We sell sports goods to beginners of all ages and want our own complete street skateboard, ready to ride from the box.
Riders push with one foot, steer by leaning, and learn kerb tricks on it.

1. Volume is 50,000 a year. Works cost must stay under 30 dollars.
2. It carries riders up to 100 kg. A landing that puts 3 kN on one axle must leave nothing bent.
3. It is at most 880 mm long and 230 mm wide, to suit our cartons, and weighs at most 2.7 kg.
4. Between the axles, the rider stands no more than 110 mm above the road. Nothing rigid between the wheels hangs lower than 8 mm above it.
5. Leaning steers it both ways round a 1.5 m radius. It returns to straight by itself and doesn't wander when pushed. Riders can adjust the steering's stiffness.
6. Stepping on the rear end lifts the front wheels at least 200 mm, enough for a high kerb.
7. It slides along kerbs on the parts between its wheels, and no fastener may catch first. Shoes must grip the top.
8. Ordinary spares must fit. Each truck has four holes, 63.5 mm along the board by 41.3 mm across. Wheels take two 8 x 22 x 7 mm bearings, 10 mm apart. Axle ends are threaded 5/16-24 UNF. Wheel nuts and steering adjusters take 1/2 inch and 9/16 inch sockets.
9. It is used on dry, dusty streets, with an occasional splash.
10. The maker is a general wood, metal and moulding shop. It can bend wood in one direction only, and of the aluminium alloys it can age-harden only 6061 and 6063.

## Design

**What the street asks**

1. **Loads.** I round the 100 kg rider's weight up to 1,000 N. Standing in the middle gives 500 N a truck and 250 N a wheel. The landing gives 1.5 kN a wheel.

**Turning lean into steering**

2. **Two identical trucks, facing each other.** Each axle sits in a hanger that swings about a sloping line, from a ball-ended pivot to a ring on a kingpin. The line slopes 35.6 degrees. With the axles 430 mm apart, a 1.5 m radius needs tan(steer) = 215 / 1,500 = 0.143, so sin(lean) = 0.143 / tan 35.6 = 0.20, or 11.5 degrees of lean. A 50 degree slope would make that turn at only 7 degrees, too nervous for a beginner pushing on one foot. Using one truck at both ends also halves the casting dies, which serves the cost.

3. **Polyurethane bushings bring it back.** A barrel bushing above the ring and a cone bushing below it, both 90 Shore A, are each squeezed 0.8 mm by the kingpin nut. Turning that nut sets the stiffness. The 50.8 mm kingpin stands 2.4 mm beyond its nut, so the nylon insert still grips when the rider loosens it by a turn and a half, to where the bushings are just snug. Splines of 9.7 mm bite into a 9.6 mm hole in the baseplate. The pin therefore can't turn, or drop out while bushings are changed.

4. **A pivot that also rocks.** The pivot stands about 32 degrees off the swing line, so it tips up to 12 degrees as the hanger swings. Its polyurethane cup opens 13 degrees toward the mouth, so the swing hardly squeezes the lip.

**Height: wheels, kerbs and feet**

5. **Wheels of 52 mm.** The hanger's lowest face is 9.7 mm above the road. Wheels of 48 mm would bring it to 7.7 mm, below the 8 mm asked. Wheels of 60 mm would cut the gap between wheel and deck by 4 mm and cost lean. With 52 mm, the deck leans about 19 degrees before a wheel touches it. A wheel that touches jams and can throw the rider, so stops cast on the baseplate must catch the hanger sooner, yet beyond the 11.5 degrees of the turn.

6. **The hanger slides, not the kingpin.** The kingpin's tip is 12.8 mm above the road, so the hanger's beam is 3.1 mm lower and meets the kerb first while the board is level.

7. **No core in the wheel.** Cast polyurethane of 92 Shore A grips the bearings directly in 21.7 mm seats. A moulded core would add a tool and an operation to 200,000 wheels a year.

**A deck that is stiff and has raised ends**

8. **Size.** The deck is 790 x 205 mm. The axles are 193 mm long, so wheels and nuts stay under it, away from the pushing foot.

9. **Raised ends.** A flat tail would strike the road at about 24.5 degrees of tilt and lift the front wheels only 178 mm. The tail rises 19 degrees, so it strikes at about 35 degrees: 430 x sin 35 = about 245 mm. The nose rises 21 degrees.

10. **Flat birch plywood, 12.3 mm thick.** It is pressed flat across, with whole plies, most of them lengthwise. Its section's second moment is about 31,800 mm4. A rider in the middle puts 1,000 N x 430 / 4 = 107,500 N·mm on it, and 107,500 x 6.15 / 31,800 = 21 MPa. A 10 mm deck with rails raised 9 mm would be as stiff, but its rails would bear 107,500 x 12 / 31,800 = 41 MPa, just where routing cuts the plies. The price of the flat deck is about 0.24 kg more, which uses up most of the mass allowance, and no edge for the feet.

11. **Bent one way only.** The shop can bend nose and tail, but not a concave as well. A concave would have to be routed from a thicker laminate, which cuts through plies at the surface. A two-way press would keep them whole, but the shop has none.

**Castings that bear a landing before heat treatment**

12. **Hanger and baseplate in A356 aluminium, gravity die cast.** Their slanted seats, ring and pivot come out of the die nearly finished; milling them from bar at 100,000 of each a year would not fit the price. The shop can't age A356, so the T6 treatment is sent out. I size the hanger for the as-cast metal, which yields at about 90 MPa. At 3 kN, the pivot's 9.5 mm neck takes about 500 N sideways at a 9 mm lever, plus 1.9 kN along it: 54 + 27 = 81 MPa.

13. **One through axle, cast into the hanger.** It is 7.94 mm thick, of hardened 42CrMo4. In a landing it sees 1,500 N x 12.8 mm / 49 mm3 = 390 MPa at the hanger's end, which would bend mild steel. Its plating is nickel, since zinc would melt in the pour.

**How the pieces are made**

- Deck: veneers laminated over a form; outline and edges routed; drilled in a jig; lacquered. It needs gentle bends and a flat strip for the trucks.
- Baseplate: cast deck side up, so that the die forms the working faces; one flat cut takes off the risers. It needs 2 degrees of draft.
- Hanger: cast round its axle, road side up, then polished.
- Axle: cut from drawn wire, threads rolled, middle knurled, hardened, plated.
- Wheels, bushings and pivot cups: polyurethane cast and cured. The tread is then turned true on an arbor in the bearing seats.
- Cup washers and speed washers: pressed from DC01 strip and blackened. Spacers: cut from 6061-T6 tube.
- Bought: 608 bearings, kingpins, screws, lock nuts, and 80 grit tape in 9 x 33 inch sheets. The M5 x 30 screws pass 25.8 mm of tape, deck, flange and nut, for which M5 x 25 would be too short.

**Putting it together**

1. Stick the tape on the deck, trim and pierce it, and drop in the eight screws.
2. Press a kingpin and a pivot cup into each baseplate. Add the large cup washer and the barrel bushing.
3. Pass the hanger's ring over the kingpin, enter the pivot in its cup, and rock the hanger down.
4. Add the cone bushing, small cup washer and nut. Tighten until the kingpin stands 2.4 mm beyond the nut.
5. Set the trucks on the screws and tighten the nuts crosswise.
6. Press one bearing into each wheel, drop in the spacer, and press in the other.
7. Fit washer, wheel, washer and nut on each axle end. Check spin and that all four wheels touch the floor.

**Check against the brief**

- Cost under 30 dollars: not costed. One truck for both ends, coreless wheels and standard bought parts serve it. Pieces, outside T6 and assembly must be priced at 50,000 a year before release.
- 100 kg rider: to be tested. Standing in the middle puts 21 MPa on the deck, which needs a load test, also with full weight on the tail. At the tail's tip that weight puts up to 1,000 N x 180 mm x 6.15 / 31,800 = 35 MPa on the deck over the rear axle, so the layup must be chosen for that.
- 3 kN landing: to be tested. The axle passes on paper, and the pivot neck narrowly, with 81 of about 90 MPa as cast. The deck is the weak spot, above all if the rider lands away from the trucks: 3 kN puts 62 MPa on it midway between them, and up to 104 MPa if it comes down on the tail's tip. A landing test must prove the layup, since maple is hardly stronger than birch.
- Size: met, 790 x 205 mm of at most 880 x 230 mm.
- Mass: to be weighed. The design mass is 2.44 kg, and I estimate up to 2.64 kg as built. That leaves 0.06 kg for the lean stops, the lips and any error in the estimate.
- Standing height: met, 92.6 mm of at most 110 mm.
- Road clearance: met, 9.7 mm where 8 mm is asked.
- 1.5 m radius: met in geometry, at 11.5 degrees of lean. Effort, return to straight and steadiness are to be tested. Near full lean one side of each bushing is squeezed by nearly half, so bushing life needs a test too. A safe end to the lean is missed, since a wheel can touch the deck at about 19 degrees. The place, height and strength of the stops must be worked out: they have to reach some 30 mm down from the baseplate's flange, clear of the bushings and mounting nuts, and bear a rider who stands on the deck's edge.
- Adjustable stiffness: met, by the kingpin nut.
- Front wheel lift: met, about 245 mm for the 200 mm asked.
- Kerb slides: met with the board level, where the hanger's face is 3.1 mm lower than the kingpin's tip. Missed when the other truck dips below the kerb and tilts the board by more than about 9 degrees: the kingpin's tip then touches first. The hanger needs a cast lip inboard of the tip and no higher than it, shaped to leave room for the socket. A plain lip won't do. It would hang 15 mm down from the ring's inboard wall, which is 4.5 mm thick and about 20 mm wide, and a landing would press it 23 degrees off its line: 3,000 N x sin 23 x 15 mm / 67.5 mm3 = 260 MPa, where the as-cast metal yields at about 90. Walls that brace it against the beam, outside the swing of the kingpin nut, must be worked out.
- Shoe grip: to be tested.
- Spares: met. Holes are 63.5 x 41.3 mm apart, wheels take two 8 x 22 x 7 mm bearings 10 mm apart, axle ends are 5/16-24 UNF, and wheel and kingpin nuts measure 12.7 and 14.3 mm across flats, for 1/2 and 9/16 inch sockets.
- Dust and splashes: to be tested. The bearings' shields keep out grit but are not watertight, and blackened steel rusts if left wet.
- Maker's limits: met, by a flat deck bent only at nose and tail, and by sending the castings out for T6.

The model that follows has no lean stops and no lip. Both hold up its release, since each can cost a rider a fall.

design.py (build123d, millimetres) builds the pieces and their assembly, and ends with product, the parts list, where each made piece names the folder of its shop programs. Its other words: bodies: what moves as one, the first standing still; joins: how the copies of a body hold; joints: a tree, each at 0 in the pose drawn; flexible: thin and springy; stops: copies that meet at the end of a range; rolls: how it runs on the floor; order: each copy with the way it comes from, and how far; show: about six seconds of the product at work; along: threaded on before the wire is fixed; bends: pressed aside as the other moves; carries: the load of its use; yearly: how many are made in a year; spec: the ratings, loads, sizes and flows of such a product; turn: leaves its place by turning.

FILE: design.py
"""Street skateboard: a plywood deck on two cast trucks and four wheels. The nose points to +y."""
from functools import cache
from math import acos, asin, atan2, copysign, cos, degrees, hypot, radians, sin, tan

from build123d import *


# Deck and grip tape
DECK_L, DECK_W, DECK_T, EDGE_R = 790, 205, 12.3, 3.5
END_L = 123  # the elliptical nose and tail
DECK_Z = 79.5  # underside above the floor
NOSE_ANGLE, TAIL_ANGLE, KICK_X, KICK_R = 21, 19, 248, 200
TAPE_T, TAPE_INSET, TAPE_HOLE = 0.8, 4, 9.5

# Truck mounting: the standard 2 1/2 x 1 5/8 inch hole pattern
WHEELBASE, HOLES_X, HOLES_Y, HOLE_D = 352, 63.5, 41.3, 5.2
SCREW_D, SCREW_L, SCREW_HEAD, SCREW_RIM = 5, 30, 9.3, 0.5  # ISO 7046 M5

# Wheel, on two 608 bearings
WHEEL_D, WHEEL_W, TREAD_W, FACE_D, MOUTH_R = 52, 36, 20, 34, 3
BEARING_BORE, BEARING_D, BEARING_W, INNER_RING_D = 8, 22, 7, 12.5
WEB_W, WEB_HOLE = 10, 15
INTERFERENCE = 0.3  # of the bearings in the wheel, and of the pivot cup in its socket
SPACER_D, SPACER_BORE = 11, 8.2
SPEED_D, SPEED_BORE, SPEED_T = 11.5, 8.2, 0.8

# Axle, 5/16-24 UNF at both ends, and kingpin, 3/8-24 UNF x 2 inch; their lock nuts are of the thin series
UNF_PITCH = 25.4 / 24
AXLE_X, AXLE_D, AXLE_L, AXLE_THREAD, AXLE_CHAMFER = 215, 7.94, 193, 10, 0.8
AXLE_NUT_AF, AXLE_NUT_H = 12.7, 6.4
KINGPIN_TILT, KINGPIN_D, KINGPIN_L, KINGPIN_THREAD = 14, 9.53, 50.8, 25.4
KINGPIN_NUT_AF, KINGPIN_NUT_H = 14.3, 7
KINGPIN_HEAD_D, KINGPIN_HEAD_H, SPLINE_D, SPLINE_L, SPLINES = 14, 4.5, 9.7, 8, 24

# Bushings and their cup washers
BARREL_D, BARREL_H, BUSHING_BORE = 25, 14.5, 9.6
CONE_D, CONE_TIP_D, CONE_H, CONE_LAND = 22, 18, 11, 3
CUP_CHAMFER, SEAT_CHAMFER = 1.2, 0.5  # of a bushing's end in its cup washer, and in the hanger
PRELOAD = 0.8  # each bushing is squeezed so much by the kingpin nut
BUSHING_SHORE, WHEEL_SHORE = 90, 92  # hardness of the polyurethane, Shore A
CUP_T, CUP_R, CUP_HOLE, LARGE_CUP_H, SMALL_CUP_H = 1, 2, 9.8, 4.5, 3

# Hanger: the origin is the middle of the axle, z runs along the kingpin
HANGER_W, RING_X, RING_Z, RING_R = 127, -18, 14.5, 16
RIM_R, RIM_H, RIM_EDGE_R, RIM_BLEND_R = 15, 2, 1.5, 2  # rounded rim about the barrel bushing's foot
RING_WEB, RING_HOLE, SEAT_DEPTH, SEAT_PLAY, SEAT_R = 4, 14, 2.5, 0.2, 0.8  # a round seat centres the ring on each bushing; the depth is the cone's
POCKET_W, POCKET_DEPTH, FLOOR_SWING, MOUTH_SWING = 23, 26, 8, 27.5
PIVOT_ANGLE, PIVOT_D = 36, 9.5
PIVOT_REACH, PIVOT_DEPTH = 30, 7.5  # axle to the socket's mouth, and on to the centre of the ball end
PIVOT_ROCK = 13  # degrees by which the cup opens toward its mouth, since the pivot rocks as it turns
ARM = [(8.5, 0), (8.3, 11), (6.3, 20), (PIVOT_D / 2, 28.5)]  # radius and height of the pivot arm
# The hanger's section is a band round three circles: x, z and radius in the middle, the same at the ends, and a y that sets how far out each fades
WING = (-30, 14, 4.5), (-0.8, 0.5, 7.3), 22
BEAM = (0, -6.5, 10), (0, -0.7, 7.5), 70  # the grinding face, which stands 3 beyond the kingpin and its nut
WEB = (10, 13, 3.2), (0.8, 0.5, 7.3), 28
WING_DIP = 14  # degrees by which the top is hollowed behind the wing's rim
STEER, GIVE = 22.9, 1  # swing of the hanger each way, until a wheel meets the deck, and what the bushings give across it

# Baseplate
FLANGE_L, FLANGE_W, FLANGE_T, FLANGE_R, FLANGE_SHIFT = 82, 57, 6.5, 5, 1.5
BODY_ROOT_W, BODY_TIP_W, BOSS_R, HOUSING_R, SADDLE_R = 27, 22, 13, 11.5, 7
SOCKET_D, SOCKET_DEPTH, KINGPIN_HOLE, KINGPIN_GRIP, HOLLOW_W, HOLLOW_R = 16, 11.5, 9.6, 11.5, 18, 9  # the grip leaves two pitches of the kingpin beyond its nut
DRAFT = 2
STANDING = (Align.CENTER, Align.CENTER, Align.MIN)

# Places that follow from the sizes; a truck's x points to its end of the deck
PLATE_X = (WHEELBASE + HOLES_X) / 2
SEAT_Z = RING_WEB / 2 + BARREL_H - PRELOAD + CUP_T  # ring to the baseplate's seat
NUT_Z = -(RING_WEB / 2 + CONE_H - PRELOAD + CUP_T)  # ring to the kingpin nut
COUNTERSINK = SCREW_HEAD - 2 * (TAPE_T - SCREW_RIM)  # the heads lie flush with the tape
WHEEL_Y = HANGER_W / 2 + SPEED_T + BEARING_W + WEB_W / 2
PLATE = Pos(PLATE_X, 0, DECK_Z)
HANGER = Pos(AXLE_X, 0, WHEEL_D / 2) * Rot(0, -KINGPIN_TILT, 0)
RING = HANGER * Pos(RING_X, 0, RING_Z)
SEAT = RING * Pos(0, 0, SEAT_Z)
SOCKET = HANGER * Rot(0, PIVOT_ANGLE, 0) * Pos(0, 0, PIVOT_REACH)
BALL = SOCKET * Pos(0, 0, PIVOT_DEPTH)
TRUCKS = {1: Rot(0, 0, 90), 2: Rot(0, 0, -90)}  # front, rear
DECK = TRUCKS[2] * Pos(0, 0, DECK_Z)
HUBS = dict(enumerate([t * HANGER * Rot(turn, 0, 0) * Pos(0, 0, WHEEL_Y) for t in TRUCKS.values() for turn in (90, -90)], 1))  # z points outward
HOLES = [(e * PLATE_X + i * HOLES_X / 2, j * HOLES_Y / 2) for e in (-1, 1) for i in (-1, 1) for j in (-1, 1)]


def deck_point(s, lift):
    """x and z of the point at s along the deck, lift above the underside."""
    past = max(abs(s) - KICK_X, 0)
    kick = min(past / KICK_R, radians(NOSE_ANGLE if s < 0 else TAIL_ANGLE))
    straight = past - kick * KICK_R
    x = min(abs(s), KICK_X) + (KICK_R - lift) * sin(kick) + straight * cos(kick)
    return copysign(x, s), KICK_R - (KICK_R - lift) * cos(kick) + straight * sin(kick)


@cache
def pressing(low, high):
    """The layer from low to high above the deck's underside, before its outline is cut."""
    with BuildPart() as layer:
        with BuildSketch(Plane.XZ):
            with BuildLine():
                for lift in (low, high):
                    Line(deck_point(-KICK_X, lift), deck_point(KICK_X, lift))
                    for side, angle in ((-1, NOSE_ANGLE), (1, TAIL_ANGLE)):
                        bend = KICK_R * radians(angle)
                        ThreePointArc([deck_point(side * (KICK_X + part * bend), lift) for part in (0, 0.5, 1)])
                        Line(deck_point(side * (KICK_X + bend), lift), deck_point(side * 420, lift))
                for s in (-420, 420):
                    Line(deck_point(s, low), deck_point(s, high))
            make_face()
        extrude(amount=DECK_W / 2 + 8, both=True)
    return layer.part


def deck_outline(inset=0):
    with BuildSketch() as outline:
        Rectangle(DECK_L - 2 * END_L, DECK_W - 2 * inset)
        with GridLocations(DECK_L - 2 * END_L, 0, 2, 1):
            Ellipse(END_L - inset, DECK_W / 2 - inset)
    return outline.sketch


def make_deck():
    """Birch plies, most of them lengthwise. The shop presses wood one way only, so the deck is flat across"""
    with BuildPart() as deck:
        extrude(Pos(0, 0, -DECK_T) * deck_outline(), amount=DECK_Z)
        add(pressing(0, DECK_T), mode=Mode.INTERSECT)
        rim = deck.faces().filter_by(lambda f: abs(f.normal_at().Z) < 0.1)
        fillet([e for e in rim.edges() if abs(e.tangent_at().Z) < 0.9], EDGE_R)
        with Locations([(x, y, DECK_T) for x, y in HOLES]):
            CounterSinkHole(HOLE_D / 2, COUNTERSINK / 2, counter_sink_angle=90)
    return deck.part


def make_grip_tape():
    """A stock sheet, rubbed down on the deck, trimmed along its edge and pierced at its holes."""
    with BuildPart() as tape:
        extrude(deck_outline(TAPE_INSET), amount=DECK_Z)
        add(pressing(DECK_T, DECK_T + TAPE_T), mode=Mode.INTERSECT)
        with Locations(HOLES):
            Hole(TAPE_HOLE / 2, DECK_Z)
    return tape.part


def on_plate(frame, x, z=0):
    """x and z, on the baseplate, of a point of the seat's or the socket's frame."""
    p = (PLATE.inverse() * frame * Pos(x, 0, z)).position
    return p.X, p.Z


def make_baseplate(drilled=True):
    """The origin is the middle of the hole pattern, on the deck."""
    boss, housing = on_plate(SEAT, -BOSS_R), on_plate(SOCKET, HOUSING_R)
    lean_in, lean_out = tan(radians(KINGPIN_TILT)), tan(radians(PIVOT_ANGLE - KINGPIN_TILT))
    bottom = boss[1] - 1
    with BuildPart() as plate:
        # Kingpin boss and pivot housing, with the saddle between them
        for z, width in ((-FLANGE_T, BODY_ROOT_W), (bottom, BODY_TIP_W)):
            x0, x1 = boss[0] - (z - boss[1]) * lean_in, housing[0] + (z - housing[1]) * lean_out
            with BuildSketch(Plane.XY.offset(z)) as plan:
                with Locations(((x0 + x1) / 2, 0)):
                    Rectangle(x1 - x0, width)
                fillet(plan.vertices().group_by(Axis.X)[-1], width / 2 - 1.5)
                fillet(plan.vertices().group_by(Axis.X)[0], FLANGE_R)
        loft()
        with BuildSketch(Plane.XZ) as side:
            Polygon(on_plate(SEAT, -25), (0, 2 * bottom), on_plate(SOCKET, 25), on_plate(SOCKET, -25), on_plate(SEAT, 9.5), align=None)
            fillet(side.vertices().sort_by(Axis.Y)[-1], SADDLE_R)
            fillet(side.vertices().sort_by_distance(on_plate(SEAT, 9.5))[0], 3)
        extrude(amount=FLANGE_W, both=True, mode=Mode.SUBTRACT)
        seat = plate.faces().sort_by_distance((PLATE.inverse() * SEAT).position)[0]
        fillet(seat.edges().sort_by(Axis.X)[0], 1.5)  # runs on all round
        # Flange
        with BuildSketch():
            with Locations((FLANGE_SHIFT, 0)):
                RectangleRounded(FLANGE_L, FLANGE_W, FLANGE_R)
        extrude(amount=-FLANGE_T, taper=DRAFT)
        shoulder = plate.faces().filter_by(Plane.XY).sort_by(Axis.Z)[0]
        fillet(shoulder.inner_wires()[0].edges(), 2)
        fillet(shoulder.outer_wire().edges(), 0.8)
        # Hollow on the deck side, in which the kingpin's head lies
        add(plate_hollow(), mode=Mode.SUBTRACT)
        if drilled:
            add(PLATE.inverse() * SOCKET * socket_bore(), mode=Mode.SUBTRACT)
            with Locations(PLATE.inverse() * SEAT):
                Hole(KINGPIN_HOLE / 2, KINGPIN_GRIP + 1)
            with GridLocations(HOLES_X, HOLES_Y, 2, 2):
                Hole(HOLE_D / 2, FLANGE_T + 1)
    return plate.part


def plate_hollow():
    floor = [on_plate(SEAT, -HOLLOW_R, 35), on_plate(SEAT, -HOLLOW_R, KINGPIN_GRIP), on_plate(SEAT, HOLLOW_R + 1, KINGPIN_GRIP)]
    with BuildPart() as hollow:
        with BuildSketch(Plane.XZ):
            Polygon(*floor, (4, -13.5), (16, -7), (32, -6), (35, floor[0][1]), align=None)
        extrude(amount=HOLLOW_W, both=True)
        with BuildSketch():
            Rectangle(FLANGE_L, HOLLOW_W)
        extrude(amount=-20, taper=DRAFT, mode=Mode.INTERSECT)
        fillet([e for e in hollow.edges() if e.center().Z < -0.1], 0.8)
    return hollow.part


def socket_bore(d=SOCKET_D):
    """What a 118 degree drill leaves, with its mouth at z = 0."""
    with BuildPart() as bore:
        with BuildSketch(Plane.XZ):
            Polygon((0, 0), (d / 2, 0), (d / 2, SOCKET_DEPTH), (0, SOCKET_DEPTH + d / 2 / tan(radians(59))), align=None)
        revolve(axis=Axis.Z)
    return bore.part


def make_pivot_cup():
    """Cast polyurethane, a press fit in its socket"""
    with BuildPart() as cup:
        add(socket_bore(SOCKET_D + INTERFERENCE))
        Cone(PIVOT_D / 2 + PIVOT_DEPTH * tan(radians(PIVOT_ROCK)), PIVOT_D / 2, PIVOT_DEPTH, align=STANDING, mode=Mode.SUBTRACT)
        with Locations((0, 0, PIVOT_DEPTH)):
            Sphere(PIVOT_D / 2, arc_size1=0, align=STANDING, mode=Mode.SUBTRACT)
    return cup.part


def bell(y, half):
    """1 in the middle of the hanger, 0 at its ends."""
    here, end = [1 / (1 + abs(v / half) ** 2.5) for v in (y, HANGER_W / 2)]
    return (here - end) / (1 - end)


def hanger_section(y):
    circles = [[e + (m - e) * bell(y, half) for m, e in zip(middle, end)] for middle, end, half in (WING, BEAM, WEB)]
    dip = 4 * WING_DIP * bell(y, WING[2]) * (1 - bell(y, WING[2]))
    pairs = zip(circles, circles[1:] + circles[:1])
    a, b, c = [degrees(atan2(q[1] - p[1], q[0] - p[0]) - acos((p[2] - q[2]) / hypot(q[0] - p[0], q[1] - p[1]))) for p, q in pairs]
    with BuildLine(Plane.XZ.offset(-y)) as band:
        wing, beam, web = [CenterArc((x, z), r, start, (end - start) % 360) for (x, z, r), start, end in zip(circles, (c - dip, a, b), (a, b, c + dip))]
        Line(wing @ 1, beam @ 0)
        Line(beam @ 1, web @ 0)
        third = (wing @ 0 - web @ 1).length / 3
        Bezier(web @ 1, web @ 1 + (web % 1) * third, wing @ 0 - (wing % 0) * third, wing @ 0)
    return band.wire()


def bushing_seat(d):
    """The room for a bushing's foot, with its floor at z = 0."""
    with BuildPart() as seat:
        with BuildSketch():
            Circle(d / 2 + SEAT_PLAY)
        extrude(amount=2 * SEAT_DEPTH, taper=-DRAFT)
        fillet(seat.faces().sort_by(Axis.Z)[0].edges(), SEAT_R)
    return seat.part


def nut_pocket(grow=0):
    """Below the cone bushing's seat the hanger widens sideways, where washer and nut swing"""
    with BuildPart() as pocket:
        for depth, swing in ((-grow, FLOOR_SWING), (POCKET_DEPTH, MOUTH_SWING)):
            width = POCKET_W + 2 * (grow + depth * tan(radians(DRAFT)))
            with BuildSketch(Plane((RING_X, 0, RING_Z - RING_WEB / 2 - SEAT_DEPTH - depth))):
                SlotOverall(width + swing, width, rotation=90)
        loft()
        fillet(pocket.faces().sort_by(Axis.Z)[-1].edges(), SEAT_R)
    return pocket.part


def make_hanger():
    ball = PIVOT_REACH + PIVOT_DEPTH
    with BuildPart() as hanger:
        add(Solid.make_loft([hanger_section(k * HANGER_W / 24) for k in range(-12, 13)]))
        # Pivot arm with its ball end
        arm = Plane(Rot(0, PIVOT_ANGLE, 0) * Plane.XZ.location)
        with BuildSketch(arm):
            with BuildLine():
                Spline(ARM, tangents=[(0, 1), (0, 1)])
                Line(ARM[-1], (PIVOT_D / 2, ball))
                RadiusArc((PIVOT_D / 2, ball), (0, ball + PIVOT_D / 2), -PIVOT_D / 2)
                Polyline((0, ball + PIVOT_D / 2), (0, 0), ARM[0])
            make_face()
        revolve(axis=Axis((0, 0, 0), arm.y_dir))
        fillet(hanger.edges(Select.NEW), 3)
        # Rim about the barrel bushing, blended into the wing
        with BuildSketch(Plane((RING_X, 0, RING_Z + RING_WEB / 2 + RIM_H))):
            Circle(RIM_R)
        rim = extrude(amount=-RING_WEB - RIM_H, taper=-DRAFT, mode=Mode.PRIVATE)
        add(rim.fillet(RIM_EDGE_R, rim.faces().sort_by(Axis.Z)[-1].edges()))
        fillet(hanger.edges(Select.NEW), RIM_BLEND_R)
        split(bisect_by=Plane.YZ.offset(RING_X - RING_R), keep=Keep.TOP)  # flat where the gate is ground off
        # Seats of both bushings, the kingpin's oversize hole and the room of the axle
        with Locations((RING_X, 0, RING_Z)):
            add(Pos(0, 0, RING_WEB / 2) * bushing_seat(BARREL_D), mode=Mode.SUBTRACT)
            add(Pos(0, 0, -RING_WEB / 2) * Rot(180, 0, 0) * bushing_seat(CONE_D), mode=Mode.SUBTRACT)
            Cone(RING_HOLE / 2 + 0.2, RING_HOLE / 2 - 0.2, 2 * RING_WEB, mode=Mode.SUBTRACT)
        add(nut_pocket(), mode=Mode.SUBTRACT)
        Cylinder(AXLE_D / 2, AXLE_L, rotation=(90, 0, 0), mode=Mode.SUBTRACT)
    return hanger.part


def make_axle():
    """A slip fit in the 608 bearings. The knurl in the middle, round which the hanger is cast, is drawn plain"""
    with BuildPart() as axle:
        Cylinder(AXLE_D / 2, AXLE_L)
        chamfer(axle.edges().filter_by(GeomType.CIRCLE), AXLE_CHAMFER)
    return axle.part


def make_bushing(d, tip_d, height, land):
    """Cast polyurethane. The end at z = 0 sits in the cup washer."""
    with BuildPart() as bushing:
        with BuildSketch(Plane.XZ) as half:
            Polygon((BUSHING_BORE / 2, 0), (tip_d / 2, 0), (d / 2, height - land), (d / 2, height), (BUSHING_BORE / 2, height), align=None)
            chamfer(half.vertices().sort_by_distance((tip_d / 2, 0))[0], CUP_CHAMFER)
            chamfer(half.vertices().sort_by_distance((d / 2, height))[0], SEAT_CHAMFER)
        revolve(axis=Axis.Z)
    return bushing.part


def make_barrel_bushing():
    return make_bushing(BARREL_D, BARREL_D, BARREL_H, RIM_H)


def make_cone_bushing():
    return make_bushing(CONE_D, CONE_TIP_D, CONE_H, CONE_LAND)


def cup_form(floor_d, flare, height, wall=0):
    """The room in a cup washer whose floor is at z = 0, or with wall its outside."""
    foot = floor_d / 2 + wall * tan(radians(45 - flare / 2))
    with BuildPart() as form:
        with BuildSketch(Plane.XZ) as half:
            Polygon((0, -wall), (foot, -wall), (foot + (height + wall) * tan(radians(flare)), height), (0, height), align=None)
            fillet(half.vertices().sort_by_distance((foot, -wall))[0], CUP_R + wall)
        revolve(axis=Axis.Z)
    return form.part


LARGE_CUP = (BARREL_D, 0, LARGE_CUP_H - CUP_T)
SMALL_CUP = (CONE_TIP_D, degrees(atan2((CONE_D - CONE_TIP_D) / 2, CONE_H - CONE_LAND)), SMALL_CUP_H - CUP_T)


def make_cup_washer(form):
    with BuildPart() as cup:
        add(cup_form(*form, CUP_T))
        add(cup_form(*form), mode=Mode.SUBTRACT)
        Hole(CUP_HOLE / 2)
    return cup.part


def make_large_cup_washer():
    return make_cup_washer(LARGE_CUP)


def make_small_cup_washer():
    return make_cup_washer(SMALL_CUP)


def make_wheel():
    """Cast polyurethane, without a core."""
    seat, web, face = (BEARING_D - INTERFERENCE) / 2, WEB_W / 2, WHEEL_W / 2
    with BuildPart() as wheel:
        with BuildSketch(Plane.XZ):
            with BuildLine():
                Polyline((WEB_HOLE / 2, 0), (WEB_HOLE / 2, web), (seat, web), (seat, face - MOUTH_R))
                RadiusArc((seat, face - MOUTH_R), (seat + MOUTH_R, face), MOUTH_R)
                Line((seat + MOUTH_R, face), (FACE_D / 2, face))
                TangentArc((FACE_D / 2, face), (WHEEL_D / 2, TREAD_W / 2), tangent=(1, 0))
                Line((WHEEL_D / 2, TREAD_W / 2), (WHEEL_D / 2, 0))
                mirror(about=Plane.XZ)
            make_face()
        revolve(axis=Axis.Z)
    return wheel.part


def make_ring(outside, bore, height):
    with BuildPart() as ring:
        Cylinder(outside / 2, height, align=STANDING)
        Hole(bore / 2)
    return ring.part


def make_spacer():
    return make_ring(SPACER_D, SPACER_BORE, WEB_W)


def make_speed_washer():
    return make_ring(SPEED_D, SPEED_BORE, SPEED_T)


def make_bearing_inner_ring():
    return make_ring(INNER_RING_D, BEARING_BORE, BEARING_W)


def make_bearing_outer_ring():
    """Drawn as one body with its balls, its cage and both shields"""
    with BuildPart() as ring:
        add(make_ring(BEARING_D, INNER_RING_D + 0.1, BEARING_W))
        chamfer(ring.edges().filter_by(GeomType.CIRCLE).group_by(SortBy.RADIUS)[-1], 0.3)
        with Locations((0, 0, -0.5), (0, 0, BEARING_W - 0.5)):
            add(make_ring(BEARING_D - 2.8, BEARING_D - 4.6, 1), mode=Mode.SUBTRACT)
    return ring.part


def hexagon(across, height):
    with BuildPart() as part:
        Cylinder(across / 2 / cos(radians(30)) + 0.01, height, align=STANDING)
        chamfer(part.edges().filter_by(GeomType.CIRCLE), across / 14)
        with BuildSketch():
            RegularPolygon(across / 2, 6, major_radius=False)
        extrude(amount=height, mode=Mode.INTERSECT)
    return part.part


def make_lock_nut(d, across, height):
    """A hexagon nut with a collar that holds the nylon insert; nut and insert are one body"""
    with BuildPart() as nut:
        add(hexagon(across, 0.75 * height))
        Cylinder(0.47 * across, height, align=STANDING)
        chamfer(nut.edges().sort_by(Axis.Z)[-1], across / 16)
        Hole(d / 2)
    return nut.part


def make_kingpin():
    """Its splines bite into the baseplate and keep it from turning, or from dropping when its nut is off"""
    with BuildPart() as bolt:
        Cylinder(KINGPIN_D / 2, KINGPIN_L, align=(Align.CENTER, Align.CENTER, Align.MAX))
        chamfer(bolt.edges().sort_by(Axis.Z)[0], 0.6)
        Cylinder(KINGPIN_HEAD_D / 2, KINGPIN_HEAD_H, align=STANDING)
        fillet(bolt.edges().sort_by(Axis.Z)[-1], KINGPIN_HEAD_H / 2)
        with BuildSketch():
            Circle(SPLINE_D / 2)
            with PolarLocations(SPLINE_D / 2, SPLINES):
                RegularPolygon(0.3, 4, mode=Mode.SUBTRACT)
        extrude(amount=-SPLINE_L)
    return bolt.part

def make_mounting_screw():
    head, shank = SCREW_HEAD / 2, SCREW_D / 2
    with BuildPart() as screw:
        with BuildSketch(Plane.XZ):
            Polygon((0, 0), (0, -SCREW_L), (shank - 0.5, -SCREW_L), (shank, 0.5 - SCREW_L), (shank, shank - head - SCREW_RIM), (head, -SCREW_RIM), (head, 0), align=None)
        revolve(axis=Axis.Z)
        for plane in (Plane.XZ, Plane.YZ):  # cross recess
            with BuildSketch(plane):
                Polygon((-2.6, 0), (-0.8, -2.8), (0.8, -2.8), (2.6, 0), align=None)
            extrude(amount=0.55, both=True, mode=Mode.SUBTRACT)
    return screw.part

if __name__ == "__main__":
    trucks, hubs, down = TRUCKS.values(), HUBS.values(), Rot(180, 0, 0)
    bearing_z = (-WEB_W / 2 - BEARING_W, WEB_W / 2)
    washer_z = (bearing_z[0] - SPEED_T, bearing_z[1] + BEARING_W)
    baseplate, hanger, axle, pivot_cup, wheel = make_baseplate(), make_hanger(), make_axle(), make_pivot_cup(), make_wheel()
    barrel, cone, large_cup, small_cup = make_barrel_bushing(), make_cone_bushing(), make_large_cup_washer(), make_small_cup_washer()
    inner_ring, outer_ring, spacer, speed_washer = make_bearing_inner_ring(), make_bearing_outer_ring(), make_spacer(), make_speed_washer()
    screw, nut, kingpin = make_mounting_screw(), make_lock_nut(SCREW_D, 8, 6.2), make_kingpin()
    kingpin_nut, axle_nut = make_lock_nut(KINGPIN_D, KINGPIN_NUT_AF, KINGPIN_NUT_H), make_lock_nut(AXLE_D, AXLE_NUT_AF, AXLE_NUT_H)
    assembly = Compound(children=[
        DECK * make_deck(),  # Deck-1
        DECK * make_grip_tape(),  # Grip tape-1
        *[DECK * Pos(x, y, DECK_T + TAPE_T) * screw for x, y in HOLES],  # Mounting screw
        *[DECK * Pos(x, y, -FLANGE_T) * down * nut for x, y in HOLES],  # Mounting nut
        *[t * PLATE * baseplate for t in trucks],  # Baseplate
        *[t * SOCKET * pivot_cup for t in trucks],  # Pivot cup
        *[t * SEAT * Pos(0, 0, KINGPIN_GRIP) * kingpin for t in trucks],  # Kingpin
        *[t * SEAT * Pos(0, 0, -CUP_T) * down * large_cup for t in trucks],  # Large cup washer
        *[t * SEAT * Pos(0, 0, -CUP_T) * down * barrel for t in trucks],  # Barrel bushing
        *[t * HANGER * hanger for t in trucks],  # Hanger
        *[t * HANGER * Rot(90, 0, 0) * axle for t in trucks],  # Axle
        *[t * RING * Pos(0, 0, NUT_Z + CUP_T) * cone for t in trucks],  # Cone bushing
        *[t * RING * Pos(0, 0, NUT_Z + CUP_T) * small_cup for t in trucks],  # Small cup washer
        *[t * RING * Pos(0, 0, NUT_Z) * down * kingpin_nut for t in trucks],  # Kingpin nut
        *[h * wheel for h in hubs],  # Wheel
        *[h * Pos(0, 0, z) * outer_ring for h in hubs for z in bearing_z],  # Bearing outer ring
        *[h * Pos(0, 0, z) * inner_ring for h in hubs for z in bearing_z],  # Bearing inner ring
        *[h * Pos(0, 0, -WEB_W / 2) * spacer for h in hubs],  # Spacer
        *[h * Pos(0, 0, z) * speed_washer for h in hubs for z in washer_z],  # Speed washer
        *[h * Pos(0, 0, washer_z[1] + SPEED_T) * axle_nut for h in hubs],  # Axle nut
    ])


def thread(male, d, start, end, pitch=UNF_PITCH):
    return {"male": male, "d": d, "pitch": pitch, "from": [0, 0, start], "to": [0, 0, end]}


def way(frame, length=1):
    """Along a frame's z axis, or against it."""
    return list(Plane(frame).z_dir * length)


def truck_steps(k):
    """Truck k is built aside."""
    seat, socket, ball = TRUCKS[k] * SEAT, TRUCKS[k] * SOCKET, Plane(TRUCKS[k] * BALL)
    kingpin_down = way(seat, -1)
    return [
        # The axle lies in the die and the hanger is cast round it, not slid on
        {"group": f"hanger {k}", "steps": [{"put": [f"Axle-{k}"]}, {"put": [f"Hanger-{k}"], "from": [1, 0, 0], "travel": AXLE_L}]},
        {"group": f"truck {k}", "steps": [
            {"put": [f"Baseplate-{k}"]},
            {"put": [f"Kingpin-{k}"], "from": way(seat), "travel": 75},
            {"put": [f"Pivot cup-{k}"], "from": way(socket, -1), "travel": 18},
            *[{"put": [f"{name}-{k}"], "from": kingpin_down, "travel": 45} for name in ("Large cup washer", "Barrel bushing")],
            # The ring goes over the kingpin, the pivot into its cup, and the hanger rocks down on the bushing
            {"put": [f"@hanger {k}"], "turn": {"at": list(ball.origin), "axis": list(ball.y_dir), "angle": -5.5}, "path": [way(socket, -5.5), way(seat, -50)]},
            *[{"put": [f"{name}-{k}"], "from": kingpin_down, "travel": 35} for name in ("Cone bushing", "Small cup washer", "Kingpin nut")]]},
        {"put": [f"@truck {k}"], "from": [0, 0, -1], "travel": 30},
    ]


def wheel_steps(k):
    """Wheel k takes its bearings and spacer, and goes on its axle between two washers."""
    out, back = way(HUBS[k]), way(HUBS[k], -1)
    return [
        {"group": f"wheel {k}", "steps": [
            {"put": [f"Wheel-{k}"]},
            {"put": [f"Bearing outer ring-{2 * k - 1}", f"Bearing inner ring-{2 * k - 1}"], "from": back, "travel": 20},
            {"put": [f"Spacer-{k}"], "from": out, "travel": 30},
            {"put": [f"Bearing outer ring-{2 * k}", f"Bearing inner ring-{2 * k}"], "from": out, "travel": 20}]},
        *[{"put": [name], "from": out, "travel": 45} for name in (f"Speed washer-{2 * k - 1}", f"@wheel {k}", f"Speed washer-{2 * k}", f"Axle nut-{k}")],
    ]


def copies(name, first, last):
    return [f"{name}-{k}" for k in range(first, last + 1)]


def hanger_body(k):
    return [f"Hanger-{k}", f"Axle-{k}", *copies("Spacer", 2 * k - 1, 2 * k), *copies("Axle nut", 2 * k - 1, 2 * k),
            *copies("Bearing inner ring", 4 * k - 3, 4 * k), *copies("Speed washer", 4 * k - 3, 4 * k)]


def steering(k, on, moves, kind, travel):
    """The hanger swings about the line from its ball end to the middle of its ring, and the bushings centre it."""
    ring, ball = (TRUCKS[k] * RING).position, (TRUCKS[k] * BALL).position
    return {"name": f"{ENDS[k]} steering", "type": kind, "on": on, "moves": moves, "at": list(ring), "axis": list((ball - ring).normalized()),
            "range": travel, "holds_by": [f"Barrel bushing-{k}", f"Hanger-{k}"],
            "lifted": True}


ENDS = {1: "front", 2: "rear"}
SWINGS = {1: "front steering", 2: "rear steering.turn"}
WHEELS = {1: "front right wheel", 2: "front left wheel", 3: "rear left wheel", 4: "rear right wheel"}
ON_DECK = ("Baseplate", "Pivot cup", "Kingpin", "Large cup washer", "Barrel bushing", "Cone bushing", "Small cup washer", "Kingpin nut")
URETHANE = "rubber"
CASTING = "aluminium A356"  # T6, for which the shop has no step; the hanger is sized to bear a landing even as cast
BLACK, WHITE = "blackened steel", "#e9e6e0 plastic"

product = {
    "name": "Street skateboard",
    "yearly": 50000,
    "pieces": {
        "Deck": {"folder": "deck", "material": "plywood", "finish": "plywood"},
        "Grip tape": {"bought": "self-adhesive grip tape 9 x 33 inch, silicon carbide grit 80", "material": "PET", "finish": "black rubber", "grams": 70, "flexible": True},
        "Baseplate": {"folder": "baseplate", "material": CASTING, "finish": "aluminium"},
        "Hanger": {"folder": "hanger", "material": CASTING, "finish": "aluminium"},
        "Axle": {"folder": "axle", "material": "alloy steel 42CrMo4", "finish": "nickel",
                 "threads": [thread(True, AXLE_D, e * AXLE_L / 2, e * (AXLE_L / 2 - AXLE_THREAD)) for e in (-1, 1)]},
        "Pivot cup": {"folder": "pivot_cup", "material": URETHANE, "finish": "black plastic"},
        "Barrel bushing": {"folder": "barrel_bushing", "material": URETHANE, "finish": WHITE},
        "Cone bushing": {"folder": "cone_bushing", "material": URETHANE, "finish": WHITE},
        "Large cup washer": {"folder": "large_cup_washer", "material": "steel DC01", "finish": BLACK},
        "Small cup washer": {"folder": "small_cup_washer", "material": "steel DC01", "finish": BLACK},
        "Wheel": {"folder": "wheel", "material": URETHANE, "finish": WHITE},
        "Spacer": {"folder": "spacer", "material": "aluminium 6061-T6", "finish": "aluminium"},
        "Speed washer": {"folder": "speed_washer", "material": "steel DC01", "finish": BLACK},
        "Bearing outer ring": {"bought": "BEARING 608", "grams": 9},
        "Bearing inner ring": {"bought": "BEARING 608", "grams": 3},
        "Mounting screw": {"bought": "countersunk screw ISO 7046 M5x30, class 8.8", "material": "steel", "finish": BLACK,
                           "threads": [thread(True, SCREW_D, -3, -SCREW_L, 0.8)]},
        "Mounting nut": {"bought": "ISO7040 M5", "finish": BLACK},
        "Kingpin": {"bought": "splined truck kingpin 3/8-24 UNF x 2 inch, grade 8", "material": "steel", "finish": BLACK,
                    "threads": [thread(True, KINGPIN_D, KINGPIN_THREAD - KINGPIN_L, -KINGPIN_L)]},
        "Kingpin nut": {"bought": "thin nylon-insert nut 3/8-24 UNF", "material": "steel", "finish": BLACK,
                        "threads": [thread(False, KINGPIN_D, 0, KINGPIN_NUT_H)]},
        "Axle nut": {"bought": "thin nylon-insert nut 5/16-24 UNF", "material": "steel", "finish": BLACK,
                     "threads": [thread(False, AXLE_D, 0, AXLE_NUT_H)]},
    },
    "bodies": {
        "rear hanger": hanger_body(2),
        "deck": ["Deck-1", "Grip tape-1", *copies("Mounting screw", 1, 8), *copies("Mounting nut", 1, 8), *[c for name in ON_DECK for c in copies(name, 1, 2)]],
        "front hanger": hanger_body(1),
        **{name: [f"Wheel-{k}", *copies("Bearing outer ring", 2 * k - 1, 2 * k)] for k, name in WHEELS.items()},
    },
    "joins": [
        ["Grip tape-1", "Deck-1", "glue"],
        *[[f"Hanger-{k}", f"Axle-{k}", "overmould"] for k in ENDS],
        *[[f"{name}-{k}", f"Baseplate-{k}", "press"] for name in ("Kingpin", "Pivot cup") for k in ENDS],
        *[[ring, f"Wheel-{k}", "press"] for k in WHEELS for ring in copies("Bearing outer ring", 2 * k - 1, 2 * k)],
    ],
    "joints": [
        steering(2, "rear hanger", "deck", "ball", {"turn": [-STEER, STEER], "tilt": [-GIVE, GIVE], "lean": [-GIVE, GIVE]}),
        steering(1, "deck", "front hanger", "hinge", [-STEER, STEER]),
        *[{"name": name, "type": "hinge", "on": f"{ENDS[(k + 1) // 2]} hanger", "moves": name, "at": list(HUBS[k].position), "axis": [-1, 0, 0]} for k, name in WHEELS.items()],
    ],
    "stops": [{"joint": SWINGS[(k + 1) // 2], "at": STEER if "left" in name else -STEER, "between": [f"Wheel-{k}", "Deck-1"]} for k, name in WHEELS.items()],
    "bends": [[f"Cone bushing-{k}", f"Hanger-{k}"] for k in ENDS],
    "rolls": {"along": [0, 1, 0], "wheels": [[name, f"Wheel-{k}"] for k, name in WHEELS.items()]},
    "order": [
        {"put": ["Deck-1"]},
        {"put": ["Grip tape-1"], "from": [0, 0, 1], "travel": 60},
        {"put": copies("Mounting screw", 1, 8), "from": [0, 0, 1], "travel": 35},
        *truck_steps(1), *truck_steps(2),
        {"put": copies("Mounting nut", 1, 8), "from": [0, 0, -1], "travel": 12},
        *[step for k in WHEELS for step in wheel_steps(k)],
    ],
    "show": [
        {"move": {"roll": 250}, "seconds": 2},
        *[{"move": {SWINGS[1]: 13 * side, SWINGS[2]: 13 * side, "rear steering.lean": -0.65 * abs(side)}, "seconds": 1} for side in (1, 0, -1, 0)],
    ],
    "carries": [{"on": ["Deck-1"], "newtons": 1000}],
    "spec": {"size": [DECK_W, DECK_L, None], "grams": 2440},
}
